A framework of public technical colleges and regional workshops prints large plastic parts with robot arms. Filament costs them too much and is too slow, so they need a pellet screw extruder head that an arm or gantry carries nozzle down. They will order by tender, about 150 heads a year. Spares are tendered again later, so parts that wear out or fail electrically should be catalogue items where these exist. The colleges' own technicians must be able to take out and clean the melt path.

Pellets arrive by air through a hose, and the air must escape at the head. The cell must be warned when pellets run short. An operator must be able to shut the pellets off by hand, without tools, to purge. The flow must stop on command between beads. The nozzle must be exchangeable.

The cell has 230 V AC, 48 V and 24 V DC, and cooling water. Controls stay in its cabinet. The carrier's adapter plate will be drilled to suit the head's flat mounting face. The halls are dry but dusty. This is a premium product: reliability counts for more than price, but price is compared.

| Item | Target or limit |
|---|---|
| Output | 2.5 kg/h |
| Pellets; hose | 3 to 5 mm; 25 mm hose |
| Melt temperature | up to 500 °C |
| Melt pressure, peak | 350 bar |
| Heating | 1,100 W at 230 V |
| Cooling water | up to 4 bar, G1/8 ports |
| Length × width × height from mounting face, without hoses | 550 × 150 × 185 mm |
| Mass | 9 kg at most |
| Sideways knock at the nozzle | 200 N |
| Time to shut off the melt | 0.5 s |
| Openings to hot or live parts, nozzle excepted | 12.5 mm at most |

**Design reasoning**

**1. What the figures demand**

- Flow: 2.5 kg/h is 0.69 g/s, or about 690 mm³/s at a melt density of 1 g/cm³.
- Thrust: with a 20 mm bore, 350 bar gives 35 MPa × 314 mm² = 11 kN. It pushes the screw toward the drive and the barrel away from it.
- Heat: 0.69 g/s × about 2 J/gK × 480 K = 670 W goes into the plastic at 500 °C.

**2. A screw that takes whole pellets**

The feed channel is 5 mm deep to the bore, so the largest pellet just fits. It stays so for 100 mm, falls to 2 mm over the next 80 and keeps that depth for the last 80. With a lead of 20 mm and a land of 2 mm, drag moves half of π × 20 × 18 × cos²17.7° × 2, about 1,030 mm³ a turn. That needs 40 rpm, or about 41 with a little back-pressure; I provide 60 for more back-pressure and lighter melts.

The 10 mm feed root is the weakest plain section. At 21 N m it sees 107 MPa in torsion, and 11 kN adds 140 MPa in compression. The screw is stainless 420, hardened and chromed. The flights run into the deep root on a 3 mm radius, because they shear pellets at the window's edge.

**3. The motor goes beside the screw**

A geared motor in line is simplest. Leaving out the gears saves about 15 mm, but the motor adds 94, so the length from cap to nozzle grows from 484 to about 563 mm and misses 550. The motor therefore hangs beside the feed block.

It must clear the 59 mm wide flange: 28.5 + 29.5 = 58 mm between centres at least. A direct pair of this ratio at that distance needs an 88 mm gear and a case about 6 mm larger in radius, which would push the inlet outward. An idler keeps the gear at 76 mm, for one more shaft.

Wheels of 24, 36 and 76 teeth, module 1, follow a 7:1 planetary head: 7 × 76/24 = 22.2:1. The rated 15 N m takes 15/(22.2 × 0.9) = 0.75 N m of the motor. It gives about 0.95 at 41 rpm and 0.8 at 60, so the margin at top speed is thin; the torque needed there must be measured. At low speed 1.05 N m gives 21 N m at the screw. That is 553 N on a tooth, or about 180 MPa over the pinion's 9 mm of contact.

**4. The thrust gets its own bearing**

A collar on the screw bears on the coupling, whose flange bears on an 81105 roller bearing under the cap. Ball bearings 6805 and 6804 guide the coupling. The force returns through six M4 at the cap (1.8 kN each), six M4 at the gear cover, four M5 and four class 12.9 M4 ties (2.75 kN each, 313 MPa). Cover and drive plate are aluminium 7075, since thin webs carry this pull; the other housings are 6061.

**5. Cold throat, hot barrel**

Pellets must not soften before the screw grips them. The stainless heat break has a waist of 25 mm outside and 20.5 inside, 7 mm long. It passes about 25 W/mK × 161 mm² × 450 K / 7 mm = 260 W. Air cooling at 25 W/m²K and 40 K rise would need 0.26 m² of fins, so water circles the throat liner instead.

The barrel is held at this end only, and the nozzle is free to grow about 1.6 mm. Four M5 screws clamp it through nested conical washers, with 26 kN cold and about 21 kN hot against 11 kN of thrust.

**6. Stopping the melt**

Reversing the screw leaves the channel open, and thin melt still runs. A needle needs an actuator in line with the hot channel. I use a 10 mm cross spindle with a 5 mm port, turned by 90°. Plastic packings fail at 500 °C, so spindle and bore are of one steel, ground to 0.015 mm of play.

The servo sits in a terminal box on an arm of the cooled flange, 12.5 mm clear of the shroud, and works the spindle through a link. Its horn turns 124° and is near dead centre at both ends, where the spindle breaks away.

**7. Pellets in, pellets off**

The inlet lies parallel to the screw, so the hose follows the arm. Slots 2 mm wide let the air out and hold 3 mm pellets back. A 25 mm passage leads down at 37° to the horizontal. A capacitive sensor watches the inlet through a polycarbonate window.

For purging, a thumbwheel turns a sleeve across the feed window. Its knife edge pushes the last pellets under a brush into a relief bay instead of pinching them.

**8. Heat, leads and guard**

Three spiral heaters of 450, 350 and 300 W have a probe each. The longer of their leads run in separate lanes along the back plate. All end in the terminal box, where a wall parts 230 V from the signals. The motor has its own 48 V socket; servo and sensor run on 24 V. Two 11 × 8 mm hoses carry the water. A thermal cut-out on the flange trips if cooling fails. A 1 mm stainless shroud covers the insulation.

**Making, at 150 a year**

No casting or moulding tool pays back at this volume.

- Housings, chute, inlet box, terminal box: milled aluminium. The bores that set the centres of gear and idler are cut in one set-up.
- Cap, spigot, gate, liner, coupling: turned, then milled, broached or ground.
- Gears: 42CrMo4, turned, hobbed, teeth induction-hardened.
- Hot end: stainless 420, turned; wearing pieces hardened and tempered at 520 °C, above working heat.
- Shroud, back and end plate, lid, lever, link: laser-cut; only the shroud is bent. The sensor window is milled, as a laser scorches it. Square from the laser, the edges could cut whoever takes off the shroud, so all sheet-metal edges are brushed round.
- Bought: geared NEMA 23 stepper, servo, bearings, seals, heaters, PT100 probes, sensor, insulation, sockets, terminals, hoses, fittings, screws.

**Assembly and service**

1. Press the liner into the feed block; add gate, water seals and cooling block. Test for leaks.
2. Bolt on flange, heat break and barrel.
3. Fit dust seal, wave washer, drive plate, coupling with gear, countershaft, motor, gear cover, thrust bearing, upper bearing, end washer and cap.
4. Push the screw in from the nozzle end and draw it up with a bolt through the cap.
5. Fit barrel heaters, nozzle holder, union nut, valve, nozzle heater, probes, nozzle and insulation.
6. Fit back plate, end plate and terminal box; wire, then close the shroud.
7. Add brush, chute, inlet, sensor and hoses.

For cleaning, shroud, end plate, insulation, valve, nozzle holder and draw bolt come off, with the leads of the nozzle's heater and probe freed, and the screw leaves by the nozzle end. The gear case stays shut.

**Check against the brief**

| Target | Verdict |
|---|---|
| 2.5 kg/h | 41 rpm of 60 by calculation; to be tested for each plastic |
| Pellets, 25 mm hose | hose seat 25 mm: met; the 5 mm channel leaves the largest pellet no play, so its feeding and flow down the 37° slope are to be tested |
| 500 °C with 1,100 W | plastic and heat break take 930 W, leaving 170 for other losses; to be tested |
| 350 bar | missed with a blocked nozzle: nothing yet keeps the drive from an estimated 530 bar. At 350, the screw holds: 232 MPa combined, against over 1,000 at yield. The ties see 313 of 1,080 MPa, but their preload has to be set; housings and joints to be proof-tested |
| Water, 4 bar, G1/8 | ports met; each head to be leak-tested |
| 550 × 150 × 185 mm | 500 × 131 × 165: met; the longer nozzle holder may add up to 50 mm |
| 9 kg | 7 kg planned, 7.6 at the upper estimate; to be weighed |
| 200 N at the nozzle | missed in the worst case: together with 350 bar, hot, the barrel's joint begins to lift at one edge. Without pressure the heat break sees 73 MPa of bending on top of 131 from the hot clamp; its strength at 500 °C has to be worked out, with the harder clamp. The barrel's screws must grow from M5 to M6, on a wider circle so that their washers clear the barrel, and clamp harder; load and barrel flange have to be worked out for the longer nozzle holder named below |
| Shut-off in 0.5 s | missed: the melt below the valve may still drip. The valve itself shuts in time, as 124° at 300°/s is 0.41 s; to be tested under load |
| Openings | shroud, widest 11.4 mm: met; missed at the valve's hot lever and spindle end, which lie outside it and need a guard |
| Flat mounting face | four M6 and two 5 mm dowel holes; the common level of drive plate and cooling block has to be toleranced |
| Dusty halls | ball bearings sealed, gears enclosed; the terminal box still needs seals at lid, servo and lead bushes |
| Catalogue spares | bearings, seals: met; motor, servo, heaters, probes, sensor and cut-out are bought, but their catalogue numbers are still to be named; screw, barrel, liner and nozzle are made to drawing |
| Price | not costed; quotes are needed before the tender |

Trade-offs I accept, except where I name a change:

- The upper bearing's seat leaves the thrust bearing's housing washer backed only from 33 mm diameter outward. At a steady 350 bar I estimate its life at 11,000 h instead of 16,000; the washer's bending has to be worked out.
- The valve sits above the nozzle heater, so about 2 cm³ of melt stays below it and may drip. Flow must stop between beads, so the valve must move below that heater, on a longer and stiffer link; what still drips, and whether valve and nozzle stay hot enough there, is to be tested.
- The servo needs an estimated 1.7 N m of its rated 1.8. Only breaking the valve away takes that much, and for a moment the servo can give 5.5; to be measured hot at 350 bar.
- There is no pressure sensor or rupture disc. Against a shut valve the drive could reach an estimated 530 bar, so the screw is enabled only while the valve reads open. A blocked nozzle gets past that, so the nozzle holder must grow longer and take a rupture disc above the valve, which bursts between 350 bar and the proof pressure; a disc for 500 °C and a safe outlet have to be found.

The model below lacks the M6 barrel screws, the lower valve, the lever's guard, the terminal box's seals and the longer nozzle holder with its disc; release waits for all of them.

design.py (build123d, millimetres) builds the pieces and their assembly, and ends with product, the parts list, where each made piece names the folder of its shop programs. Its other words: bodies: what moves as one, the first standing still; joins: how the copies of a body hold; joints: a tree, each at 0 in the pose drawn; holds_by: the pair that keeps a setting, or hand, or load; stops: copies that meet at the end of a range; loops: pins that close a linkage; couples: gears, screws, belts and cables; cables: drawn only; order: each copy with the way it comes from, and how far; show: about six seconds of the product at work; stands: false if it is held, hung or bolted down; mounted: what a wall, door or bench holds; yearly: how many are made in a year; spec: the ratings, loads, sizes and flows of such a product; drives: what moves each axis; tools: tool points with their payload; unit: two parts of one bought reducer or screw; tolerances: datums, sizes and fits that matter, by piece. Part 1 of 3:

FILE: design.py
"""Single-screw pellet extruder head for a robot arm: 2.5 kg/h, three heated zones, water-cooled throat.

The head lies on its mounting face, with y along the screw toward the nozzle. The pieces of the stack are
drawn as they stand at work: Z toward the drive, Y toward the inlet, X toward the motor, the screw on Z.
"""
from dataclasses import dataclass
from functools import cache
from math import acos, asin, atan2, cos, degrees, hypot, pi, radians, sin, sqrt, tan

from build123d import *


def polar(radius, angle, centre=(0, 0)):
    return centre[0] + radius * cos(radians(angle)), centre[1] + radius * sin(radians(angle))


def both_sides(*points):
    return [(side * x, y) for x, y in points for side in (-1, 1)]


def level(z, points):
    return [(x, y, z) for x, y in points]


@dataclass(frozen=True)
class Holes:
    """Like holes in one face, which looks along out. A tapped hole is drawn at its major diameter."""

    name: str
    out: tuple
    mouths: list
    d: float
    depth: float
    pitch: float = 0  # tapped
    drilled: float = 0  # how deep the drill goes before a tap or reamer
    reamed: bool = False
    flat: bool = False  # flat-bottomed
    sink: float = 0  # diameter of a 90 degree countersink

    @property
    def core(self):
        return round(self.d - self.pitch - 0.2 * self.reamed + 0.001, 1)


PX, NX, PY, NY, PZ, NZ = (1, 0, 0), (-1, 0, 0), (0, 1, 0), (0, -1, 0), (0, 0, 1), (0, 0, -1)
PITCH = {3: 0.5, 4: 0.7, 5: 0.8, 6: 1.0}  # ISO metric coarse
CLEAR = {3: 3.4, 4: 4.5, 5: 5.5, 6: 6.6}
EDGE = 0.5  # lead-in chamfer of seats and shaft ends
BEVEL = 0.8  # chamfer of the housings' outer edges


def tapped(name, out, mouths, d, depth, drilled=None, flat=False):
    return Holes(name, out, mouths, d, depth, PITCH[d], drilled or depth + 2 * PITCH[d], flat=flat)


def dowelled(name, out, mouths, d, depth, flat=False):
    return Holes(name, out, mouths, d, depth, drilled=depth + 0.6, reamed=True, flat=flat)


# ---- Stations along the screw, from the face of the gear cover's flange
AXIS_HEIGHT = 62.5  # the screw above the mounting face
Y_CAP, Y_PLATE, Y_FEED, Y_PLATE_BACK = -28, 5, 11, 30
Y_COOLER, Y_FLANGE, Y_SHROUD, Y_FLANGE_BACK, Y_SHROUD_END = 107, 121, 124, 132, 422
Y_BARREL, Y_SEAT, Y_BARREL_END, Y_VALVE, Y_HOLDER_END, Y_TIP = 144, 312, 327, 349, 424, 442
Y_COUPLING, Y_JOURNAL, Y_GEAR = 38, 12.5, 3.5  # the coupling's nose, on which the screw's thrust collar bears, the end of its lower journal, the gear's face

# ---- Drive train: 7:1 planetary head, then pinion, idler and gear, packed with grease; 22.2:1 in all
PLANETARY, MODULE, PINION_TEETH, IDLER_TEETH, GEAR_TEETH, BACKLASH = 7, 1, 24, 36, 76, 0.06
COUNTER_ANGLE, MOTOR_ANGLE = -34, 65
COUNTER = polar(MODULE * (GEAR_TEETH + IDLER_TEETH) / 2, COUNTER_ANGLE)
MOTOR = polar(MODULE * (PINION_TEETH + IDLER_TEETH) / 2, MOTOR_ANGLE, COUNTER)
RATIO = PLANETARY * GEAR_TEETH / PINION_TEETH
NEMA_FACE, NEMA_HOLES, NEMA_PILOT, NEMA_PILOT_H = 57, 47.14, 38.1, 1.6  # NEMA 23 face
NEMA_POINTS = both_sides((NEMA_HOLES / 2, NEMA_HOLES / 2), (NEMA_HOLES / 2, -NEMA_HOLES / 2))
GEARBOX_D, GEARBOX_L, GEARBOX_FLANGE, MOTOR_L, OUTPUT_D, OUTPUT_L = 56, 38, 6, 56, 10, 24.5
MOTOR_SOCKET_D, MOTOR_SOCKET_AT = 12, (0, NEMA_FACE / 2, 9 - MOTOR_L)

# ---- Bearings: bore, outside, width, and the inner ring's outside; the radial ones are sealed
LOWER_BEARING, UPPER_BEARING, COUNTER_BEARING = (25, 37, 7, 28.8), (20, 32, 7, 23.8), (12, 21, 5, 14.9)
THRUST_BEARING, THRUST_WASHER = (25, 42, 11), 3  # 81105, 33.5 kN dynamic: 16,000 h at 350 bar and full output
SEAL_D, SEAL_W = 30, 5
TIGHT, PRESSED = 0.01, 0.02  # k5 journals, pressed through the inner ring alone; tight dowel holes. The outer rings slide in H7 seats
END_FLOAT = 0.3  # of the countershaft
WAVE_BORE, WAVE_D, WAVE_T, WAVES, WAVE_ROOM = 31, 36.5, 0.4, 3, 1.5  # the wave washer takes up the stack's tolerances and keeps the thrust bearing loaded
LOWER_SEAT = LOWER_BEARING[2] + WAVE_ROOM

# ---- Bearing cap
HEX_SCREWS_R, HEX_CORNER = 35, 4.7
HEX_POINTS = [polar(HEX_SCREWS_R, 60 * k) for k in range(6)]
CAP_FLANGE, CAP_D, CAP_RIM, CAP_TOP, CAP_HOLE = 6, 61, 10.5, 14, 21
CAP_SPIGOT_D, CAP_SPIGOT, THRUST_RECESS, CAP_SEAT_TOP, CAP_ROOM_D, CAP_ROOM_TOP = 50, 10.5, 3, 2, 28, 11.5
CAP_OUTSIDE = [(CAP_SPIGOT_D - 0.04 - 2 * EDGE, -CAP_SPIGOT), (CAP_SPIGOT_D - 0.04, EDGE - CAP_SPIGOT), (CAP_SPIGOT_D - 0.04, 0),
               (2 * (HEX_SCREWS_R + HEX_CORNER) + 0.4, 0), (2 * (HEX_SCREWS_R + HEX_CORNER) + 0.4, CAP_FLANGE), (CAP_D, CAP_FLANGE),
               (CAP_D, CAP_RIM - EDGE), (CAP_D - 2 * EDGE, CAP_RIM), (CAP_HOLE + 2, CAP_TOP)]
CAP_INSIDE = [(THRUST_BEARING[1] + 0.3 + 2 * EDGE, -CAP_SPIGOT), (THRUST_BEARING[1] + 0.3, EDGE - CAP_SPIGOT), (THRUST_BEARING[1] + 0.3, THRUST_RECESS - CAP_SPIGOT),
              (UPPER_BEARING[1] + 2 * EDGE, THRUST_RECESS - CAP_SPIGOT), (UPPER_BEARING[1], THRUST_RECESS - CAP_SPIGOT + EDGE), (UPPER_BEARING[1], CAP_SEAT_TOP),
              (CAP_ROOM_D, CAP_SEAT_TOP), (CAP_ROOM_D, CAP_ROOM_TOP), (CAP_HOLE, CAP_ROOM_TOP), (CAP_HOLE, CAP_TOP - EDGE), (CAP_HOLE + 2 * EDGE, CAP_TOP)]
CAP_HOLES = Holes("screw holes", PZ, level(CAP_FLANGE, HEX_POINTS), CLEAR[4], CAP_FLANGE)

# ---- Gear cover and drive plate
CASE_CORNER, CASE_SILL = 5.4, 7.2  # from the screws to the edges, and to the mounting face
CASE_POINTS = [(-36.6, 39), (-36.6, -34.3), (-11.7, CASE_SILL - AXIS_HEIGHT), (73, CASE_SILL - AXIS_HEIGHT), (73, 7.2), (36.6, 39)]
CASE_NOTCH_R = 8
CASE_DOWELS = [(12, -54), (24, 39)]
COVER_FLANGE, COVER_BOSS, COVER_NOSE, COVER_HEX = 5, 17, 23, 33  # heights above the joint face
BOSS_R, BOSS_SMALL_R, NOSE_R, NOSE_ROOT_R, NOSE_BLEND = 43.5, 21.5, 14.5, 29, 7.5
GEAR_ROOM_R, IDLER_ROOM_R, PINION_ROOM_R = (MODULE * (teeth / 2 + 1) + 0.5 for teeth in (GEAR_TEETH, IDLER_TEETH, PINION_TEETH))
COVER_ROOM, COVER_SEAT = 14, 19.8
COVER_HOLES = Holes("screw holes", PZ, level(COVER_FLANGE, CASE_POINTS), CLEAR[4], COVER_FLANGE)
COVER_DOWELS = dowelled("dowel hole", NZ, level(0, CASE_DOWELS[:1]), 4, 3.2, flat=True)
# The first dowel locates the cover; the second only clocks it, in a slot that points at the first
DOWEL_SLOT_AT, DOWEL_SLOT_L, DOWEL_SLOT_W = CASE_DOWELS[1], 5, COVER_DOWELS.d + 0.04
DOWEL_SLOT_PLACE, DOWEL_POSITION = 0.015, 0.02  # each flank, plus or minus; the zone of each dowel's hole in the plate
DOWEL_SLOT_ANGLE = degrees(atan2(DOWEL_SLOT_AT[1] - CASE_DOWELS[0][1], DOWEL_SLOT_AT[0] - CASE_DOWELS[0][0]))
DOWEL_SLOT_FLANKS = level(COVER_DOWELS.depth / 2, [polar(DOWEL_SLOT_W / 2, DOWEL_SLOT_ANGLE + turn, DOWEL_SLOT_AT) for turn in (-90, 90)])
COVER_TAPS = tapped("cap screws", PZ, level(COVER_HEX, HEX_POINTS), 4, 11.5)
PLATE_T, CHANNEL = Y_PLATE_BACK - Y_PLATE, Y_PLATE_BACK - Y_FEED
CHANNEL_TOP, CHANNEL_BOTTOM, CHANNEL_END = CASE_POINTS[0][1] - CASE_CORNER, CASE_POINTS[1][1] + CASE_CORNER, 27
EAR_T, EAR_RIGHT, EAR_TOP, EAR_BOTTOM, EAR_CORNER = 11, 87.5, 29.3, -33.5, 3
HOSE_GAP, HOSE_GAP_X, HOSE_GAP_Y = 9, 60, -44  # room for the hose behind the corner
PLATE_FLOOR, PLATE_SEAT, MOUNT_Z = 15, 10, 5.5
FEED_SPIGOT_D, FEED_POINTS = 42, both_sides((17, 22), (17, -22))
PLATE_TAPS = tapped("cover screws", PZ, level(PLATE_T, CASE_POINTS), 4, 12.5, 14)
PLATE_DOWELS = dowelled("dowel holes", PZ, level(PLATE_T, CASE_DOWELS), 4 - PRESSED, 5.5)
PLATE_HOLES = Holes("feed block screws", PZ, level(PLATE_T, FEED_POINTS), CLEAR[5], PLATE_T - CHANNEL, sink=11.4)
MOTOR_TAPS = tapped("motor screws", NZ, level(0, [(MOTOR[0] + x, MOTOR[1] + y) for x, y in NEMA_POINTS]), 4, 7.2, 8.5)
MOUNT_TAPS = tapped("mounting threads", NY, [(x, -AXIS_HEIGHT, MOUNT_Z) for x in (-2, 24, 50)], 6, 12)
MOUNT_DOWELS = dowelled("mounting dowel holes", NY, [(x, -AXIS_HEIGHT, MOUNT_Z) for x in (11, 37)], 5, 8)

# ---- Feed block, throat liner and feed gate
BLOCK_HALF, BLOCK_TOP, BLOCK_CHAMFER, BLOCK_BOTTOM, CHUTE_SEAT = 25, 33.5, 7.5, -28.5, 30
BODY_HALF, BELLY, LEDGE, BODY_CORNER, FOOT_BLEND = 17, 18.5, 4, 5.5, 2.5
FEED_L, FEED_FOOT, FEED_HEAD, FEED_SPIGOT = Y_COOLER - Y_FEED, 26, 71, Y_FEED - Y_PLATE
SCOOP_CHORD, SCOOP_DEPTH, SCOOP_L = 28, 4.5, 21
SCOOP_R = (SCOOP_CHORD ** 2 / 4 + SCOOP_DEPTH ** 2) / 2 / SCOOP_DEPTH
WHEEL_TEETH, WHEEL_MODULE, WHEEL_T, WHEEL_ROOM_D, WHEEL_ROOM = 141, 0.4, 4.4, 58.4, 2.5
TIE_TOP, TIE_BOTTOM, COOLER_DOWELS = both_sides((21, 25)), both_sides((21, -24.5)), both_sides((12, 29.7))
BORE, LINER_D, LINER_END_D, GATE_BORE, LINER_COLLAR_D, LINER_COLLAR = 20, 26, 25, 30, 29.5, 3
Y_LINER, Y_LINER_PRESS, Y_LINER_STEP, Y_LINER_END, Y_WINDOW = 19, 39, 115.7, 130.3, 61
WINDOW_W, WINDOW_L, WINDOW_R, WINDOW_FLOOR, THROAT_W = 18, 30, 5.5, 3.4, 24
RELIEF_X, RELIEF_FLOOR = 18, 5.5  # the gate's knife pushes the last pellets under a brush into this bay, and has nothing to pinch them against
BRUSH_X, BRUSH_BACK, BRUSH_L, BRISTLE_W, BRISTLE_TIP = 10.5, 4, 34, 3, 11.9
KNIFE_AT, KNIFE_LEAN, KNIFE_L = 12.1, 19, 20  # the flat that bevels the gate's closing edge to 23 degrees
CHUTE_POINTS = both_sides((21, Y_COOLER - 46), (21, Y_COOLER - 69))  # x and Z of the chute's screws
FEED_TAPS = tapped("plate screws", PZ, level(FEED_L, FEED_POINTS), 5, 11.5)
TIE_TAPS = tapped("tie screws", NZ, level(0, TIE_TOP + TIE_BOTTOM), 4, 13.5)
FEED_DOWELS = dowelled("dowel hole", NZ, level(0, COOLER_DOWELS[:1]), 3, 6.5)
FEED_SLOT_AT, FEED_SLOT_L, FEED_SLOT_W = COOLER_DOWELS[1], 4, FEED_DOWELS.d + 0.04  # the second dowel only clocks the cooling block
FEED_SLOT_FLANKS = level(FEED_DOWELS.depth / 2, [polar(FEED_SLOT_W / 2, turn, FEED_SLOT_AT) for turn in (-90, 90)])
FEED_CHUTE_HOLES = Holes("chute screws", PY, [(x, CHUTE_SEAT, z) for x, z in CHUTE_POINTS], CLEAR[3], CHUTE_SEAT - LEDGE)
COLLAR_SEAT = Y_LINER + LINER_COLLAR - Y_PLATE
LINER_L, LINER_RUN, LINER_PRESS, LINER_END_RUN = Y_LINER_END - Y_LINER, LINER_D - 0.06, LINER_D + 0.06, LINER_END_D - 0.06
# The liner is stepped, so that neither water seal passes the jacket's edge. The gate has a lightly squeezed, greased ring of its own
ORING_CORD, GROOVE_W = 1.5, 2
LINER_GROOVES = [(118.9, 22.6), (109.9, 23.6), (43, 23.3)]  # y and diameter: rear seal, front seal, drag ring
LINER_OUTSIDE = [(LINER_END_RUN - 1, 0), (LINER_END_RUN, 1), (LINER_END_RUN, Y_LINER_END - Y_LINER_STEP), (LINER_RUN, Y_LINER_END - Y_LINER_STEP + 0.8), (LINER_RUN, Y_LINER_END - Y_LINER_PRESS),
                 (LINER_PRESS, Y_LINER_END - Y_LINER_PRESS + 1), (LINER_PRESS, LINER_L - LINER_COLLAR), (LINER_COLLAR_D, LINER_L - LINER_COLLAR), (LINER_COLLAR_D, LINER_L)]
LINER_INSIDE = [(BORE + 2 * EDGE, 0), (BORE, EDGE), (BORE, LINER_L - EDGE), (BORE + 2 * EDGE, LINER_L)]
Y_GATE = Y_COOLER + WHEEL_T / 2
GATE_L, GATE_D, WHEEL_D = Y_GATE - Y_LINER_PRESS - 0.2, GATE_BORE - 0.3, WHEEL_MODULE * (WHEEL_TEETH + 2)
GATE_OUTSIDE = [(WHEEL_D, 0), (WHEEL_D, WHEEL_T), (GATE_D, WHEEL_T), (GATE_D, GATE_L - EDGE), (GATE_D - 2 * EDGE, GATE_L)]
COOLER_BOSS_D = 30  # carries the front water seal, inside the wheel
GATE_INSIDE = [(COOLER_BOSS_D + 0.6, 0), (COOLER_BOSS_D + 0.6, WHEEL_ROOM), (LINER_D, WHEEL_ROOM), (LINER_D, GATE_L - 0.8), (LINER_D + 0.8, GATE_L)]
GATE_SWING, STOP_R, STOP_SLOT, STOP_SLOT_DEPTH = 90, 22, 3.1, 2.5

# ---- Cooling block and flange
COOLER_T, COOLER_FOOT_CHAMFER, COOLER_EAR, NOTCH_R = Y_FLANGE - Y_COOLER, 10.5, 5, 4
PORT_X, PORT_Y, WATER_Z = 16.5, -42.5, 7
JACKET_R, JACKET_TOOL, JACKET_W, JACKET_END, RISER_X = 16.5, 14, 4, 50, 8.5
SEAL_LEAD_IN, SEAL_LEAD_ANGLE = 0.4, 30
BARREL_POINTS, BARREL_DOWELS = [polar(21.6, 45 + 90 * k) for k in range(4)], both_sides((22, 0))
BREAK_D, BREAK_RECESS = 34, 1.5  # the heat break is centred in a recess at each end
FLANGE_DOWEL = [(0, -33)]
G_EIGHTH, G_PITCH, G_LENGTH = 9.728, 0.907, 5  # G1/8, ISO 228
PORT_TAPS = Holes("G1/8 water ports", PZ, level(COOLER_T, both_sides((PORT_X, PORT_Y))), G_EIGHTH, G_LENGTH + 1.4, G_PITCH, G_LENGTH + 2.8, flat=True)
CROSS_TAPS = [tapped("cross drilling", (side, 0, 0), [(side * BLOCK_HALF, PORT_Y, WATER_Z)], 6, 7.5, BLOCK_HALF - RISER_X + 1) for side in (-1, 1)]
RISER_TAPS = tapped("risers", NY, [(side * RISER_X, -AXIS_HEIGHT, WATER_Z) for side in (-1, 1)], 6, 8, 48.4)
COOLER_MOUNT = tapped("mounting thread", NY, [(0, -AXIS_HEIGHT, COOLER_T / 2)], 6, 12)
COOLER_TIES = [Holes("upper tie screws", NZ, level(COOLER_T - COOLER_EAR, TIE_TOP), CLEAR[4], COOLER_EAR), Holes("lower tie screws", NZ, level(0, TIE_BOTTOM), CLEAR[4], COOLER_T)]
COOLER_BARREL_TAPS = tapped("barrel screws", NZ, level(0, BARREL_POINTS), 5, COOLER_T - WHEEL_ROOM, COOLER_T - WHEEL_ROOM)
COOLER_FRONT_DOWELS = dowelled("dowel holes", PZ, level(COOLER_T, COOLER_DOWELS), 3 - PRESSED, 6)
COOLER_STOP = dowelled("stop pin hole", PZ, [(0, STOP_R, COOLER_T - WHEEL_ROOM)], 3 - PRESSED, 6)
COOLER_BACK_DOWEL = dowelled("dowel hole", NZ, level(0, FLANGE_DOWEL), 4 - PRESSED, 5)
SHROUD_HALF, SHROUD_TOP, SHROUD_CHAMFER, SHROUD_BOTTOM, SHROUD_T, SHROUD_BEND = 29.5, 35, 15, -47.5, 1, 2
SHROUD_L, SHROUD_SCREWS_Y, SHROUD_SCREW_IN = Y_SHROUD_END - Y_SHROUD, (11, -41), 4
ARM_END, ARM_TOP, ARM_CORNER, ARM_POINTS = 84, -34.5, 2.7, [(53, -41), (75, -41)]  # the cooled flange's arm carries the terminal box
ARM_SCREWS_Y = (SHROUD_SCREWS_Y[0], -18)  # the shroud's screws above the arm
BACK_T, BACK_SCREW_X, FLANGE_T, FRAME_T = 3, 15, Y_FLANGE_BACK - Y_FLANGE, Y_FLANGE_BACK - Y_SHROUD
FRAME_HALF = SHROUD_HALF - SHROUD_T
END_SIDE_TAPS, FLANGE_SIDE_TAPS = ([tapped("shroud screws", (side, 0, 0), [(side * FRAME_HALF, y, SHROUD_SCREW_IN) for y in heights], 3, 6) for side, heights in ((-1, SHROUD_SCREWS_Y), (1, far))]
                                   for far in (SHROUD_SCREWS_Y, ARM_SCREWS_Y))
FRAME_BACK_TAPS = tapped("back plate screws", NY, [(side * BACK_SCREW_X, SHROUD_BOTTOM, SHROUD_SCREW_IN) for side in (-1, 1)], 4, 8.2)
CUTOUT_AT, EARTH_AT = (-13, -34), (11, -30)
FLANGE_HOLES = Holes("barrel screws", NZ, level(0, BARREL_POINTS), CLEAR[5], FLANGE_T)
FLANGE_HEADS = Holes("room for the tie screws' heads", PZ, level(FLANGE_T, TIE_BOTTOM), 8, 4.5, flat=True)
FLANGE_DOWELS = dowelled("dowel hole", PZ, level(FLANGE_T, FLANGE_DOWEL), 4, 5.5)
FLANGE_PINS = dowelled("barrel dowels", NZ, level(0, BARREL_DOWELS), 6 - PRESSED, 8)
ARM_HOLES = Holes("terminal box screws", PZ, level(FLANGE_T, ARM_POINTS), CLEAR[5], FLANGE_T)
FLANGE_TAPS = tapped("cut-out and earth", NZ, level(0, [CUTOUT_AT, EARTH_AT]), 4, 7.8, 8.9)

# ---- Shroud, back plate and end plate
VENT_PITCH, VENT_RUN, VENT_TOP, VENT_BOTTOM, VENT_W, VENT_COUNT = 28.2, 21, -29.5, -42.6, 4.2, 4
END_HOLE = 44

# ---- Chute, inlet box, spigot and level sensor
INLET_HEIGHT, Y_BOX, Y_CHUTE_FOOT, Y_CHUTE_FLANGE = 73, 27.5, 80.5, 35.5
CHUTE_HALF, CHUTE_KNEE, CHUTE_CORNER, CHUTE_BORE, CHUTE_WALL = 26, 90.5, 3, 25, 4.5
BOX_HALF, BOX_TOP, BOX_BOTTOM, BOX_L, BOX_EAR, BOX_NOTCH_R = 27, 29.5, -26.5, 32.5, 8, 3.2
BOX_TOP_POINTS, BOX_LOW_POINTS = both_sides((23, 26.5)), both_sides((21, -21.5))
BOX_BEVEL, BOX_SEAM, SEAM_W, SEAM_DEPTH = 1.3, 25.6, 0.4, 0.3
BOX_ROOM = (44, 34, 7.5, 21.5)  # width, height, corner, depth
SPIGOT_D, SPIGOT_SEAT, SPIGOT_THROAT, LOCK_Z = 37, 9, 30, 28
SENSOR_L, SENSOR_W, SENSOR_T, SENSOR_Z, SENSOR_Y, SENSOR_SCREWS, SENSOR_SEAT = 50, 20, 6, 14.5, -0.5, 42, 4
WINDOW_T, PANE_W = 1, 22
EYE_L, EYE_W, EYE_WALL, EYE_CORNER = 34, 19.6, 1.5, 3.5  # smaller than the sensor's face, in a wall too thin to hold a pellet
CHUTE_L, CHUTE_H = Y_CHUTE_FOOT - Y_BOX, INLET_HEIGHT + BOX_TOP - CHUTE_SEAT
CHUTE_RUN, CHUTE_STEP, CHUTE_FOOT_L = Y_CHUTE_FOOT - Y_CHUTE_FLANGE, INLET_HEIGHT + BOX_BOTTOM - CHUTE_SEAT, Y_CHUTE_FOOT - Y_PLATE_BACK - 0.5
CHUTE_SLOPE = degrees(atan2(CHUTE_RUN, CHUTE_KNEE - CHUTE_SEAT))
CHUTE_AXIS = (0, 0, (CHUTE_WALL + CHUTE_BORE / 2) / cos(radians(CHUTE_SLOPE)))  # where the passage meets the seat
CHUTE_LIFT, CHUTE_SCREW_SEAT = INLET_HEIGHT - CHUTE_SEAT, CHUTE_L - 17
CHUTE_FOOT_TAPS = tapped("seat screws", NY, [(x, 0, z - Y_COOLER + Y_CHUTE_FOOT) for x, z in CHUTE_POINTS], 3, 6)
CHUTE_TOP_TAPS = tapped("box screws", PZ, [(x, y + CHUTE_LIFT, CHUTE_L) for x, y in BOX_TOP_POINTS], 3, Y_CHUTE_FLANGE - Y_BOX, Y_CHUTE_FLANGE - Y_BOX)
CHUTE_HOLES = Holes("box screws", PZ, [(x, y + CHUTE_LIFT, CHUTE_L) for x, y in BOX_LOW_POINTS], CLEAR[4], CHUTE_L - CHUTE_SCREW_SEAT)
CHUTE_RECESS = 7.6  # counterbores in the slope
BOX_HOLES = Holes("chute screws", NZ, level(0, BOX_TOP_POINTS), CLEAR[3], BOX_EAR)
BOX_TAPS = tapped("chute screws", NZ, level(0, BOX_LOW_POINTS), 4, 9.2, 10.4)
SENSOR_TAPS = tapped("sensor screws", NX, [(-BOX_HALF, SENSOR_Y + side * SENSOR_SCREWS / 2, SENSOR_Z) for side in (-1, 1)], 3, 6)
LOCK_TAP = tapped("lock screw", NX, [(-BOX_HALF, 0, LOCK_Z)], 4, BOX_HALF - SPIGOT_D / 2 + 0.5, BOX_HALF - SPIGOT_D / 2 + 0.5)
COLLAR_L, NECK_D, NECK_TOP, HOSE_SEAT_D, SPIGOT_L, SPIGOT_BORE = 32, 27, 43, 25, 62, 23  # takes a 25 mm pellet hose
Y_SPIGOT = Y_BOX - BOX_L + SPIGOT_SEAT - SPIGOT_L
AIR_SLOT_L, AIR_SLOT_W, AIR_ROWS, AIR_SLOTS, AIR_PHASE = 10.6, 2, (34.2, 37.3, 40.4), 6, 48
SPIGOT_OUTSIDE = [(SPIGOT_D - 0.06 - 2 * EDGE, 0), (SPIGOT_D - 0.06, EDGE), (SPIGOT_D - 0.06, COLLAR_L - BEVEL), (SPIGOT_D - 0.06 - 2 * BEVEL, COLLAR_L), (NECK_D, COLLAR_L),
                  (NECK_D, NECK_TOP - 0.3), (NECK_D - 0.6, NECK_TOP), (HOSE_SEAT_D, NECK_TOP), (HOSE_SEAT_D, SPIGOT_L - EDGE), (HOSE_SEAT_D - 0.6, SPIGOT_L)]
SPIGOT_INSIDE = [(SPIGOT_THROAT, 0), (SPIGOT_THROAT, 20), (SPIGOT_BORE, 28), (SPIGOT_BORE, SPIGOT_L)]

# ---- Coupling, idler and gears
SHANK_D, KEY, KEYWAY_TO, KEY_SEAT = 12, 4, 7.8, 2.5  # DIN 6885 key 4 x 4
SHANK_RUN = SHANK_D - 0.03
PINION_KEY, PINION_KEYWAY_TO, PINION_KEY_SEAT = 3, 6.4, 1.8  # DIN 6885 key 3 x 3
SCREW_D = BORE - 0.15
GEAR_BORE, GEAR_FACE, GEAR_WEB, GEAR_WEB_AT, GEAR_RIM = 28, 10, 3, 4, 68
COUPLING_FLANGE_D, COUPLING_FLANGE_T, COUPLING_SHOULDER = 46, 6, 23
COUPLING_NOSE, COUPLING_FLANGE = Y_COUPLING - Y_JOURNAL, Y_COUPLING - Y_GEAR + GEAR_WEB_AT + GEAR_WEB
Y_THRUST = Y_COUPLING - COUPLING_FLANGE - COUPLING_FLANGE_T
Y_UPPER, Y_LOWER = -22, Y_PLATE + LOWER_BEARING[2]
COUPLING_L = Y_COUPLING - Y_UPPER + UPPER_BEARING[2] - 0.3
GEAR_POINTS = [polar(18, 30 + 60 * k) for k in range(6)]
COUPLING_OUTSIDE = [(SCREW_D - 1.2, 0), (SCREW_D, 1.5), (SCREW_D, COUPLING_NOSE), (LOWER_BEARING[0] - 2 * EDGE, COUPLING_NOSE), (LOWER_BEARING[0] + TIGHT, COUPLING_NOSE + EDGE),
                    (LOWER_BEARING[0] + TIGHT, Y_COUPLING - Y_PLATE), (GEAR_BORE - 0.03, Y_COUPLING - Y_PLATE), (GEAR_BORE - 0.03, COUPLING_FLANGE), (COUPLING_FLANGE_D, COUPLING_FLANGE),
                    (COUPLING_FLANGE_D, Y_COUPLING - Y_THRUST), (THRUST_BEARING[0] + TIGHT, Y_COUPLING - Y_THRUST),
                    (THRUST_BEARING[0] + TIGHT, Y_COUPLING - Y_THRUST + 5), (COUPLING_SHOULDER, Y_COUPLING - Y_THRUST + 7), (COUPLING_SHOULDER, Y_COUPLING - Y_UPPER),
                    (UPPER_BEARING[0] + TIGHT, Y_COUPLING - Y_UPPER), (UPPER_BEARING[0] + TIGHT, COUPLING_L - EDGE), (UPPER_BEARING[0] - 2 * EDGE, COUPLING_L)]
COUPLING_INSIDE = [(SHANK_D + 2 * EDGE, 0), (SHANK_D, EDGE), (SHANK_D, COUPLING_L)]
COUPLING_TAPS = tapped("gear screws", NZ, level(COUPLING_FLANGE, GEAR_POINTS), 4, COUPLING_FLANGE_T, COUPLING_FLANGE_T)
GEAR_D, IDLER_D = (MODULE * (teeth + 2) for teeth in (GEAR_TEETH, IDLER_TEETH))
GEAR_OUTSIDE = [(GEAR_D, 0), (GEAR_D, GEAR_FACE)]
GEAR_INSIDE = [(GEAR_RIM + 2, 0), (GEAR_RIM, 1), (GEAR_RIM, GEAR_WEB_AT - 1), (GEAR_RIM - 2, GEAR_WEB_AT), (GEAR_BORE, GEAR_WEB_AT), (GEAR_BORE, GEAR_WEB_AT + GEAR_WEB - EDGE), (GEAR_BORE + 2 * EDGE, GEAR_WEB_AT + GEAR_WEB),
               (GEAR_RIM - 2, GEAR_WEB_AT + GEAR_WEB), (GEAR_RIM, GEAR_WEB_AT + GEAR_WEB + 1), (GEAR_RIM, GEAR_FACE - 1), (GEAR_RIM + 2, GEAR_FACE)]
GEAR_HOLES = Holes("screw holes", NZ, level(GEAR_WEB_AT, GEAR_POINTS), CLEAR[4], GEAR_WEB)
WASHER_D, WASHER_T = 23.5, 3
Y_COUNTER = Y_PLATE_BACK - PLATE_SEAT
COUNTER_L, COUNTER_D, COUNTER_SHOULDER = Y_COUNTER - Y_PLATE + COVER_SEAT - END_FLOAT, COUNTER_BEARING[0] + TIGHT, 14.5
IDLER_FROM, IDLER_TO = COUNTER_BEARING[2] + 0.5, Y_COUNTER - Y_GEAR + GEAR_FACE + 0.5  # its teeth span the pinion's and the gear's
COUNTER_OUTSIDE = [(COUNTER_D - 2 * EDGE, 0), (COUNTER_D, EDGE), (COUNTER_D, COUNTER_BEARING[2]), (COUNTER_SHOULDER, COUNTER_BEARING[2]), (COUNTER_SHOULDER, IDLER_FROM),
                   (IDLER_D, IDLER_FROM), (IDLER_D, IDLER_TO), (COUNTER_SHOULDER, IDLER_TO), (COUNTER_SHOULDER, COUNTER_L - COUNTER_BEARING[2]),
                   (COUNTER_D, COUNTER_L - COUNTER_BEARING[2]), (COUNTER_D, COUNTER_L - EDGE), (COUNTER_D - 2 * EDGE, COUNTER_L)]
Y_PINION, PINION_HUB, PINION_HUB_L, PINION_L, PINION_KEY_L = 27, 18, 12, 21.5, 16
PINION_OUTSIDE = [(PINION_HUB - 2 * EDGE, 0), (PINION_HUB, EDGE), (PINION_HUB, PINION_HUB_L), (MODULE * (PINION_TEETH + 2), PINION_HUB_L), (MODULE * (PINION_TEETH + 2), PINION_L)]
PINION_INSIDE = [(OUTPUT_D + 2 * EDGE, 0), (OUTPUT_D, EDGE), (OUTPUT_D, PINION_L)]
PINION_TAP = tapped("set screw", PY, [(0, PINION_HUB / 2, PINION_HUB_L / 2)], 3, (PINION_HUB - OUTPUT_D) / 2 + 0.5, (PINION_HUB - OUTPUT_D) / 2 + 0.5)

# ---- Screw, barrel, nozzle and anti-ooze valve
LEAD, LAND, FEED_ROOT, METER_ROOT = 20, 2, 10, 16
FLANK_R, FLANK_R_FROM = 3, 15.6  # the flight shears pellets at the window's edge: below this diameter its flanks run into the root on a radius
Y_SHANK, Y_FLIGHTS, FEED_ZONE, COMPRESSION_ZONE, METER_ZONE, RUN_OUT = 17, 50, 100, 80, 80, 5
FLIGHT_L = FEED_ZONE + COMPRESSION_ZONE + METER_ZONE
Y_SCREW = Y_FLIGHTS + FLIGHT_L  # where the flight ends
SCREW_L, SCREW_NECK, SCREW_KEY_L, TIP_L, TIP_CONE = Y_SCREW - Y_SHANK, Y_SCREW - Y_COUPLING, 18, 6, 5
SCREW_KEY_Z = (SCREW_NECK + SCREW_L) / 2
SCREW_ROOT = [(6, -TIP_L), (METER_ROOT, TIP_CONE - TIP_L), (METER_ROOT, METER_ZONE), (FEED_ROOT, METER_ZONE + COMPRESSION_ZONE), (FEED_ROOT, FLIGHT_L + RUN_OUT), (SCREW_D, FLIGHT_L + RUN_OUT),
              (SCREW_D, SCREW_NECK - EDGE), (SCREW_D - 2 * EDGE, SCREW_NECK), (SHANK_RUN, SCREW_NECK), (SHANK_RUN, SCREW_L - EDGE), (SHANK_RUN - 2 * EDGE, SCREW_L)]
DRAW_TAP = tapped("draw bolt", PZ, [(0, 0, SCREW_L)], 5, 10)
BREAK_L, BREAK_RUN, BREAK_WAIST, BREAK_LAND = Y_BARREL - Y_FLANGE_BACK + 2 * BREAK_RECESS, BREAK_D - 0.04, 25, 4
BREAK_OUTSIDE = [(BREAK_RUN - 0.6, 0), (BREAK_RUN, 0.3), (BREAK_RUN, BREAK_LAND), (BREAK_WAIST, BREAK_LAND), (BREAK_WAIST, BREAK_L - BREAK_LAND), (BREAK_RUN, BREAK_L - BREAK_LAND),
                 (BREAK_RUN, BREAK_L - 0.3), (BREAK_RUN - 0.6, BREAK_L)]
BREAK_INSIDE = [(BORE + 0.5, 0), (BORE + 0.5, BREAK_L)]
BARREL_D, BARREL_L, BARREL_FLANGE_D, BARREL_FLANGE_T = 32, Y_BARREL_END - Y_BARREL, 54, 8
# Three conical washers, nested the same way up, share each barrel screw's load and follow it as it outgrows the joint when hot
DISC_BORE, DISC_D, DISC_T, DISC_H, DISCS = 5.3, 11, 1.2, 1.42, 3
DISC_STACK = DISC_H + (DISCS - 1) * DISC_T
UNION_PITCH, UNION_THREAD_L, SOCKET_D, SOCKET_L = 1.5, 14, 25, Y_BARREL_END - Y_SEAT  # M32 x 1.5; the holder's socket in the barrel
BARREL_FLATS, BARREL_FLATS_Z, BARREL_FLATS_L = 30, 24, 12  # for the spanner that holds against the union nut
PIN_D, PIN_L, PIN_TOP, PIN_Z = 4, 8, 15, 4  # clocks the holder, in a slot of the barrel's rim
BARREL_OUTSIDE = [(BARREL_D - 2, 0), (BARREL_D, 1), (BARREL_D, BARREL_L - BARREL_FLANGE_T), (BARREL_FLANGE_D, BARREL_L - BARREL_FLANGE_T), (BARREL_FLANGE_D, BARREL_L)]
BARREL_INSIDE = [(SOCKET_D + 2 * EDGE, 0), (SOCKET_D, EDGE), (SOCKET_D, SOCKET_L), (BORE, SOCKET_L), (BORE, BARREL_L - BREAK_RECESS - EDGE), (BORE + 2 * EDGE, BARREL_L - BREAK_RECESS),
                 (BREAK_D, BARREL_L - BREAK_RECESS), (BREAK_D, BARREL_L)]
BARREL_HOLES = Holes("screw holes", PZ, level(BARREL_L, BARREL_POINTS), CLEAR[5], BARREL_FLANGE_T)
BARREL_PIN_HOLES = Holes("dowel holes, with room to grow", PZ, level(BARREL_L, BARREL_DOWELS), 6.2, BARREL_FLANGE_T)
HOLDER_D, HOLDER_L, HOLDER_FLATS, HOLDER_FLATS_L, MELT_D, OUTLET_D, SPINDLE_D = 26, Y_HOLDER_END - Y_SEAT, 23, 18, 5, 6.5, 10
COIL_W, COIL_T, COIL_GRIP, COIL_PITCH, COLD_END, COLD_ANGLE = 4.2, 2.2, 0.08, 9, 11, -60
HEATERS = [(229, -1, 7, BARREL_D), (237, 1, 6, BARREL_D), (369, 1, 5, HOLDER_D)]  # y of the cold end, the way along y from there, turns, diameter
Y_PROBES = [y + COIL_PITCH * (way * (turns // 2 + 0.5) + (90 + COLD_ANGLE) / 360) for y, way, turns, _ in HEATERS]  # between two turns
PROBE_D, PROBE_THREAD, PROBE_L = 3, 3, 11
BARREL_TAPS = tapped("probe holes", NY, [(0, -BARREL_D / 2, Y_BARREL_END - y) for y in Y_PROBES[:2]], PROBE_D, 3.8, 4.6, flat=True)
NOZZLE_THREAD, NOZZLE_PITCH, NOZZLE_SEAT, HOLDER_CUP = 12, 1.25, 18.5, 3  # M12 x 1.25
HOLDER_RUN, HOLDER_COLLAR_D, HOLDER_COLLAR_L, HOLDER_SHOULDER = SOCKET_D - 0.2, 30, 5, HOLDER_L - SOCKET_L - 0.5
HOLDER_COLLAR, VALVE_Z = HOLDER_SHOULDER - HOLDER_COLLAR_L, Y_HOLDER_END - Y_VALVE
CIRCLIP_D, CIRCLIP_T, CIRCLIP_Z, OUTLET_L = 24.9, 1.2, 6.5, 62  # DIN 471 26 x 1.2, under the nozzle heater
HOLDER_OUTSIDE = [(HOLDER_D - 2, 0), (HOLDER_D, 1), (HOLDER_D, CIRCLIP_Z - 0.05), (CIRCLIP_D, CIRCLIP_Z - 0.05), (CIRCLIP_D, CIRCLIP_Z + CIRCLIP_T + 0.05), (HOLDER_D, CIRCLIP_Z + CIRCLIP_T + 0.05),
                  (HOLDER_D, HOLDER_COLLAR), (HOLDER_COLLAR_D, HOLDER_COLLAR), (HOLDER_COLLAR_D, HOLDER_SHOULDER), (HOLDER_RUN, HOLDER_SHOULDER), (HOLDER_RUN, HOLDER_L - EDGE), (HOLDER_RUN - 2 * EDGE, HOLDER_L)]
HOLDER_INSIDE = [(NOZZLE_THREAD, 0), (NOZZLE_THREAD, NOZZLE_SEAT - 2), (NOZZLE_THREAD - 1.2, NOZZLE_SEAT - 2), (NOZZLE_THREAD - 1.2, NOZZLE_SEAT), (OUTLET_D, NOZZLE_SEAT), (OUTLET_D, OUTLET_L),
                 (MELT_D, OUTLET_L + (OUTLET_D - MELT_D) / 2 / tan(radians(59))), (MELT_D, HOLDER_L - HOLDER_CUP - (BORE - MELT_D) / 2 / tan(radians(59))), (BORE, HOLDER_L - HOLDER_CUP), (BORE, HOLDER_L)]
HOLDER_CROSS = Holes("spindle bore", PX, [(HOLDER_FLATS / 2, 0, VALVE_Z)], SPINDLE_D, HOLDER_FLATS, reamed=True)
HOLDER_TAP = tapped("probe hole", NY, [(0, -HOLDER_D / 2, Y_HOLDER_END - Y_PROBES[2])], PROBE_D, 3.8, 4.6, flat=True)
HOLDER_PIN = Holes("pin hole", NY, [(0, -HOLDER_RUN / 2, Y_HOLDER_END - Y_BARREL_END + PIN_Z)], PIN_D - PRESSED, HOLDER_RUN / 2 - PIN_TOP + PIN_L, drilled=6.1, reamed=True, flat=True)
UNION_AF, UNION_CORNERS, UNION_L, UNION_LIP, THREAD_RELIEF = 38, 42, 24, 5, 3.15  # tightened to 80 N m on nickel paste: 23 kN on the melt seal
Y_UNION = Y_HOLDER_END - HOLDER_COLLAR + UNION_LIP
UNION_OUTSIDE = [(UNION_AF - 0.4, 0), (UNION_CORNERS, 1.3), (UNION_CORNERS, UNION_L - 1.3), (UNION_AF - 0.4, UNION_L)]
UNION_INSIDE = [(HOLDER_D + 0.4, 0), (HOLDER_D + 0.4, UNION_LIP), (BARREL_D + 0.4, UNION_LIP), (BARREL_D + 0.4, UNION_LIP + THREAD_RELIEF), (BARREL_D, UNION_LIP + THREAD_RELIEF), (BARREL_D, UNION_L)]
NOZZLE_L, NOZZLE_AF, NOZZLE_BORE, NOZZLE_LAND, NOZZLE_HEX = Y_TIP - Y_HOLDER_END + NOZZLE_SEAT, 16, 3, 4, (9.5, 17.5)
NOZZLE_OUTSIDE = [(6, 0), (NOZZLE_AF - 1, NOZZLE_HEX[0]), (NOZZLE_AF + 2, NOZZLE_HEX[0] + 0.9), (NOZZLE_AF + 2, NOZZLE_HEX[1]), (NOZZLE_THREAD - 2, NOZZLE_HEX[1]), (NOZZLE_THREAD - 2, NOZZLE_HEX[1] + 2.5),
                  (NOZZLE_THREAD, NOZZLE_HEX[1] + 2.5), (NOZZLE_THREAD, NOZZLE_L - 5), (NOZZLE_THREAD - 1.8, NOZZLE_L - 4.1), (NOZZLE_THREAD - 1.8, NOZZLE_L)]
NOZZLE_INSIDE = [(NOZZLE_BORE, 0), (NOZZLE_BORE, NOZZLE_LAND), (MELT_D, NOZZLE_LAND + (MELT_D - NOZZLE_BORE) / 2 / tan(radians(59))), (MELT_D, NOZZLE_L - (OUTLET_D - MELT_D) / 2 / tan(radians(30))), (OUTLET_D, NOZZLE_L)]
# Lever, link and horn lie outside the shroud. The horn is near dead centre at both ends, where it pulls the valve open with 1.9 times its own torque
X_LEVER, LEVER_T, LEVER_R, LEVER_ANGLE, SQUARE, VALVE_SWING = 37, 3, 20, -135, 7, 90
HORN_R, HORN_T = 16, 3
HORN_SWING = 2 * degrees(asin(LEVER_R * sin(radians(VALVE_SWING / 2)) / HORN_R))
CRANK, HORN_CRANK = polar(LEVER_R, LEVER_ANGLE), polar(HORN_R, 90 + HORN_SWING / 2)
LINK_T, LINK_W, LINK_EYE, PIVOT_D, PIVOT_L, PIVOT_THREAD = 4, 6, 10, 5, 5, 4  # the link bears the push of the stalled servo
X_LINK = X_LEVER - (PIVOT_L + LINK_T) / 2
# Spindle and bore are of one steel, hardened and ground to 0.015 of play, which seals the melt at any heat
SPINDLE_RUN, SPINDLE_COLLAR, SPINDLE_END, CLIP_D, CLIP_T = SPINDLE_D - 0.015, 14, X_LEVER + LEVER_T - 0.2, 8, 1
SPINDLE_FACE, STEM_D, STEM_ENDS = HOLDER_FLATS / 2 + 0.1, 8, (18, X_LEVER - 2)  # the thin stem keeps heat from the lever
SPINDLE_OUTSIDE = [(SPINDLE_RUN - 2 * EDGE, -SPINDLE_FACE - 3.5), (SPINDLE_RUN, -SPINDLE_FACE - 3), (SPINDLE_RUN, -SPINDLE_FACE - CLIP_T - 0.05), (CLIP_D, -SPINDLE_FACE - CLIP_T - 0.05), (CLIP_D, -SPINDLE_FACE),
                   (SPINDLE_RUN, -SPINDLE_FACE), (SPINDLE_RUN, SPINDLE_FACE), (SPINDLE_COLLAR, SPINDLE_FACE), (SPINDLE_COLLAR, SPINDLE_FACE + 3), (SPINDLE_D, SPINDLE_FACE + 5), (SPINDLE_D, STEM_ENDS[0]),
                   (STEM_D, STEM_ENDS[0]), (STEM_D, STEM_ENDS[1]), (SPINDLE_D, STEM_ENDS[1]), (SPINDLE_D, X_LEVER), (SQUARE + 2, X_LEVER), (SQUARE + 2, SPINDLE_END)]
SPINDLE_TAP = tapped("lever screw", PZ, [(0, 0, SPINDLE_END)], 4, 8.5)
SPINDLE_PORT = Holes("melt port", PX, [(SPINDLE_RUN / 2, 0, 0)], MELT_D, SPINDLE_RUN)
LEVER_TAP = tapped("pivot screw", PZ, [(*CRANK, LEVER_T)], PIVOT_THREAD, LEVER_T, LEVER_T)
SLEEVE_D, SLEEVE_SQUEEZE, Y_SLEEVE, Y_TIES = 52, 0.3, (161.5, 296, 361, 413), (180, 280, 382)  # the insulation: over the barrel, the union nut and the holder

# ---- Terminal box, on the cooled flange and clear of the shroud; its X runs along the screw, its Z away from the shroud
X_TERMINALS, TERMINAL_L, TERMINAL_TOP, TERMINAL_BOTTOM, TERMINAL_H = 42, 110, 1.5, -61.5, 43
TERMINAL_FLOOR, TERMINAL_WALL, TERMINAL_ROOF, TERMINAL_END, PARTITION_X, LID_T = 4, 2.5, 5, 8, 66, 2
ROOM_TOP, ROOM_BOTTOM = TERMINAL_TOP - TERMINAL_ROOF, TERMINAL_BOTTOM + TERMINAL_WALL
SERVO_L, SERVO_W, SERVO_H, SERVO_OFFSET, SERVO_EARS, SERVO_EAR_AT, SERVO_EAR_T, SERVO_HOLES = 40, 20, 40, 10, 54, 10, 2.5, (49, 10)

X_SERVO, SPLINE, SPLINE_D, SPLINE_L = X_TERMINALS + 1, (0.22, 25), 6, 4.2  # 25T servo spline
SERVO_AT, SERVO_SEAT, SERVO_SHELF = (19.5, (ROOM_TOP + ROOM_BOTTOM) / 2), X_SERVO - X_TERMINALS + SERVO_EAR_AT, 32
Y_SERVO, Z_SERVO = Y_FLANGE_BACK + SERVO_AT[0], SERVO_AT[1] + SERVO_OFFSET
SERVO_POINTS = [(SERVO_AT[0] + x, SERVO_AT[1] + y) for x, y in both_sides((SERVO_HOLES[1] / 2, SERVO_HOLES[0] / 2), (SERVO_HOLES[1] / 2, -SERVO_HOLES[0] / 2))]
LINK_FROM, LINK_TO = (Y_SERVO + HORN_CRANK[0], Z_SERVO + HORN_CRANK[1]), (Y_VALVE + CRANK[0], CRANK[1])
LINK_L, LINK_SLOPE = hypot(LINK_TO[0] - LINK_FROM[0], LINK_TO[1] - LINK_FROM[1]), degrees(atan2(LINK_TO[1] - LINK_FROM[1], LINK_TO[0] - LINK_FROM[0]))
LINK_EYES = Holes("eyes", PZ, level(LINK_T, [(0, 0), (LINK_L, 0)]), PIVOT_D, LINK_T, reamed=True)
LID_POINTS = [(x, y) for x in (TERMINAL_END / 2, TERMINAL_L - TERMINAL_END / 2) for y in (TERMINAL_TOP - 6, TERMINAL_BOTTOM + 6)]
MAINS_X = (PARTITION_X + TERMINAL_WALL + TERMINAL_L - TERMINAL_END) / 2  # the middle of the 230 V bay
LEAD_HOLES, BUSH_D, BUSH_L = [(58, -40), (MAINS_X, -42)], 11, X_TERMINALS - SHROUD_HALF + 2  # probes; heaters
GLAND_D, GLAND_PITCH, GLAND_THREAD, GLAND_L, GLAND_AF = 8, 1.25, 6, 12, 11  # M8
PANEL_D, PANEL_PITCH, PANEL_THREAD, PANEL_BACK = 16, 1.5, 7, 9  # M16 panel sockets
BOX_EARTH_AT = (TERMINAL_L - TERMINAL_END - 6, ROOM_BOTTOM + 5)
STRIP_AT, STRIP_L, STRIP_W, STRIP_H, STRIP_SCREWS, STRIP_ROWS = (MAINS_X, -24), 32, 18, 14, 16, 12
SIGNAL_AT, SIGNAL_L, SIGNAL_SCREWS, SIGNAL_POLES = (41.5, SERVO_AT[1]), 48, 40, 24
WIRE_D, PROBE_LEAD_D = 1.7, 2  # 0.75 mm2 nickel wire in mica and glass braid; five cores in one glass braid
TIE_W, LEAD_TIE_W, LEAD_TIE_H, LANES, Y_LEAD_TIES = 4.6, 7, 6, (-8, 17), (248, 340)  # the probes' lane and the heaters' lane on the back plate
SHROUD_NOTCHES, NOTCH_W = [(Y_VALVE + 0.5, 0), *[(Y_FLANGE_BACK + x, y) for x, y in LEAD_HOLES]], BUSH_D + 0.4  # too narrow for a finger; the valve moves 1 toward the nozzle when hot
TERMINAL_LID_TAPS = tapped("lid screws", PZ, level(TERMINAL_H, LID_POINTS), 3, 7)
TERMINAL_SERVO_TAPS = tapped("servo screws", NZ, level(0, SERVO_POINTS), 3, SERVO_SEAT, SERVO_SEAT)
TERMINAL_STRIP_TAPS = tapped("terminal strip screws", NZ, level(0, [(STRIP_AT[0] + side * STRIP_SCREWS / 2, STRIP_AT[1]) for side in (-1, 1)]
                                                                + [(SIGNAL_AT[0], SIGNAL_AT[1] + side * SIGNAL_SCREWS / 2) for side in (-1, 1)]), 3, TERMINAL_FLOOR, TERMINAL_FLOOR)
TERMINAL_LEAD_HOLES = Holes("bush holes", NZ, level(0, LEAD_HOLES), BUSH_D, TERMINAL_FLOOR)
TERMINAL_EARTH_TAP = tapped("earth screw", NZ, level(0, [BOX_EARTH_AT]), 4, TERMINAL_FLOOR, TERMINAL_FLOOR)
TERMINAL_ARM_TAPS = tapped("arm screws", NX, [(0, y, x - X_TERMINALS) for x, y in ARM_POINTS], 5, TERMINAL_END, TERMINAL_END)
TERMINAL_GLAND_TAP = Holes("gland", PY, [(35, TERMINAL_TOP, 33)], GLAND_D, TERMINAL_ROOF, GLAND_PITCH, TERMINAL_ROOF)
TERMINAL_SOCKET_TAPS = Holes("sockets", PY, [(x, TERMINAL_TOP, 27) for x in (53, MAINS_X)], PANEL_D, TERMINAL_ROOF, PANEL_PITCH, TERMINAL_ROOF)

# ---- Coolant leads
HOSE_D, HOSE_BORE, GUARD_D, GUARD_L, GUARD_TAIL, NUT_D, NUT_FROM, NUT_TO, BARB_L = 11, 8, 13.3, 14, 17, 15.5, 3.5, 14, 12
BARB_D, CLAMP_D, CLAMP_W = HOSE_BORE + 0.6, HOSE_D - 0.4, 6
PLUG_D, PLUG_AT, PLUG_ANGLE, SPARE_PLUG_AT = 13.4, (92.5, 21.5), -32.5, (72, 55)
Z_LYING = PLUG_D / 2 - AXIS_HEIGHT


# ==== Features and outlines that several pieces share
FOOT = (Align.CENTER, Align.CENTER, Align.MIN)
HANG = (Align.CENTER, Align.CENTER, Align.MAX)


def drill(*groups):
    for holes in groups:
        with Locations(*[Plane(mouth, z_dir=holes.out) for mouth in holes.mouths]):
            Cylinder(holes.d / 2, holes.depth, align=HANG, mode=Mode.SUBTRACT)
            if holes.drilled > holes.depth:
                Cylinder(holes.core / 2, holes.drilled, align=HANG, mode=Mode.SUBTRACT)
            if holes.sink:
                Cone(holes.d / 2, holes.sink / 2, (holes.sink - holes.d) / 2, align=HANG, mode=Mode.SUBTRACT)


def seat(d, mouth, out, depth, lead_in=EDGE):
    """A bore with its lead-in chamfer."""
    with Locations(Plane(mouth, z_dir=out)):
        Cylinder(d / 2, depth, align=HANG, mode=Mode.SUBTRACT)
        if lead_in:
            Cone(d / 2, d / 2 + lead_in, lead_in, align=HANG, mode=Mode.SUBTRACT)


def half_section(outside, inside=None):
    """The section of a turned piece, from its (diameter, z) points."""
    inside = inside or [(0, outside[0][1]), (0, outside[-1][1])]
    with BuildSketch(Plane.XZ) as section:
        Polygon(*[(d / 2, z) for d, z in outside + inside[::-1]], align=None)
    return section.sketch


def ring(bore, d, low, high):
    return half_section([(d, low), (d, high)], [(bore, low), (bore, high)])


def raised(outline, z):
    return Plane.XY.offset(z) * outline


def rim(part, z):
    """The outer edges of the faces at a height."""
    return [edge for face in part.faces().filter_by(Plane.XY) if abs(face.center().Z - z) < 1e-4 for edge in face.outer_wire().edges()]


def teardrop(big, small, centre=(0, 0), other=COUNTER):
    angle = degrees(atan2(other[1] - centre[1], other[0] - centre[0]))
    spread = degrees(acos((big - small) / hypot(other[0] - centre[0], other[1] - centre[1])))
    with BuildSketch() as outline:
        with BuildLine():
            ThreePointArc(*[polar(big, angle + turn, centre) for turn in (spread, 180, -spread)])
            ThreePointArc(*[polar(small, angle + turn, other) for turn in (-spread, 0, spread)])
            for turn in (spread, -spread):
                Line(polar(big, angle + turn, centre), polar(small, angle + turn, other))
        make_face()
    return outline.sketch


def hexagon():
    with BuildSketch() as outline:
        RegularPolygon(HEX_SCREWS_R, 6)
        offset(amount=HEX_CORNER)
    return outline.sketch


def case_outline():
    notch = (CASE_POINTS[5][0], CASE_POINTS[4][1])
    with BuildSketch() as outline:
        Polygon(*CASE_POINTS[:2], *[(x, CASE_CORNER - AXIS_HEIGHT) for x, _ in CASE_POINTS[2:4]], CASE_POINTS[4], notch, CASE_POINTS[5], align=None)
        offset(amount=CASE_CORNER)
        fillet(outline.vertices().sort_by_distance((notch[0] + CASE_CORNER, notch[1] + CASE_CORNER, 0))[0], CASE_NOTCH_R)
    return outline.sketch


def boss_outline():
    with BuildSketch() as outline:
        add(teardrop(BOSS_R, BOSS_SMALL_R))
        with Locations((CASE_POINTS[0][0] - CASE_CORNER + BEVEL, 0)):
            Rectangle(BOSS_R, 2 * BOSS_R, align=(Align.MAX, Align.CENTER), mode=Mode.SUBTRACT)
    return outline.sketch


def gabled(half, top, chamfer_size, bottom, radius=0, foot_chamfer=0):
    """A rectangle with its two upper corners, and perhaps its lower ones, cut at 45 degrees."""
    right = [(half - foot_chamfer, bottom), (half, bottom + foot_chamfer)] if foot_chamfer else [(half, bottom)]
    right += [(half, top - chamfer_size), (half - chamfer_size, top)]
    with BuildSketch() as outline:
        Polygon(*right, *[(-x, y) for x, y in right[::-1]], align=None)
        if radius:
            fillet([v for v in outline.vertices() if foot_chamfer or v.Y > bottom + 1], radius)
    return outline.sketch


def shroud_outline(inset=0, bottom=SHROUD_BOTTOM):
    return gabled(SHROUD_HALF - inset, SHROUD_TOP - inset, SHROUD_CHAMFER - inset * (2 - sqrt(2)), bottom, SHROUD_BEND + SHROUD_T - inset)


def scoops():
    with BuildSketch() as outline:
        with Locations(*both_sides((BLOCK_HALF - SCOOP_DEPTH + SCOOP_R, 0))):
            Circle(SCOOP_R)
    return outline.sketch


def corner_notches(points, radius):
    """Open corners for the heads of two screws."""
    with BuildSketch() as outline:
        with Locations(*[(x + x / abs(x) * 2 * radius, y + 2 * radius) for x, y in points]):
            RectangleRounded(6 * radius, 6 * radius, radius)
    return outline.sketch


def feed_window(z, left=-WINDOW_W / 2, right=WINDOW_W / 2, floor=0):
    with BuildSketch(Plane(((left + right) / 2, floor, z), x_dir=PX, z_dir=PY)) as outline:
        RectangleRounded(right - left, WINDOW_L, WINDOW_R)
    return outline.sketch


def keyway(width, to):
    with BuildSketch() as outline:
        Rectangle(to, width, align=(Align.MIN, Align.CENTER))
    return outline.sketch


def key_seat(width, length, floor, z):
    with BuildSketch(Plane((floor, 0, z), x_dir=PZ, z_dir=PX)) as outline:
        SlotOverall(length, width)
    return outline.sketch


def spur(module, teeth):
    """A 20 degree involute wheel with a tooth on +X."""
    pitch_r = module * teeth / 2
    base, root, tip = pitch_r * cos(radians(20)), pitch_r - 1.25 * module, pitch_r + module

    def half(r):
        roll = acos(min(base / r, 1))
        return degrees((pi * module / 2 - BACKLASH) / 2 / pitch_r + tan(radians(20)) - radians(20) - tan(roll) + roll)

    start = max(base, root)
    flanks = [[polar(r, side * half(r)) for r in (start, (start + tip) / 2, tip)] for side in (-1, 1)]
    feet = [polar(root - 0.5, side * half(start)) for side in (1, -1)]
    with BuildSketch() as tooth:
        with BuildLine():
            for flank in flanks:
                ThreePointArc(*flank)
            Line(flanks[0][2], flanks[1][2])
            Polyline(flanks[1][0], *feet, flanks[0][0])
        make_face()
    with BuildSketch() as outline:
        Circle(root)
        with PolarLocations(0, teeth):
            add(tooth.sketch)
    return outline.sketch


def serration(module, teeth):
    """Fine straight-flanked teeth, as a hob of that module leaves them."""
    corners = [(-1.25, -1), (1, -1), (1, 1), (-1.25, 1)]
    with BuildSketch() as outline:
        Polygon(*[polar(module * (teeth / 2 + rise), 360 / teeth * (k + side * (0.25 - rise * tan(radians(20)) / pi))) for k in range(teeth) for rise, side in corners], align=None)
    return outline.sketch


def flight_width(d):
    """Along the screw, at a diameter."""
    return LAND + 2 * (FLANK_R - sqrt(FLANK_R ** 2 - max(FLANK_R_FROM - d, 0) ** 2 / 4))
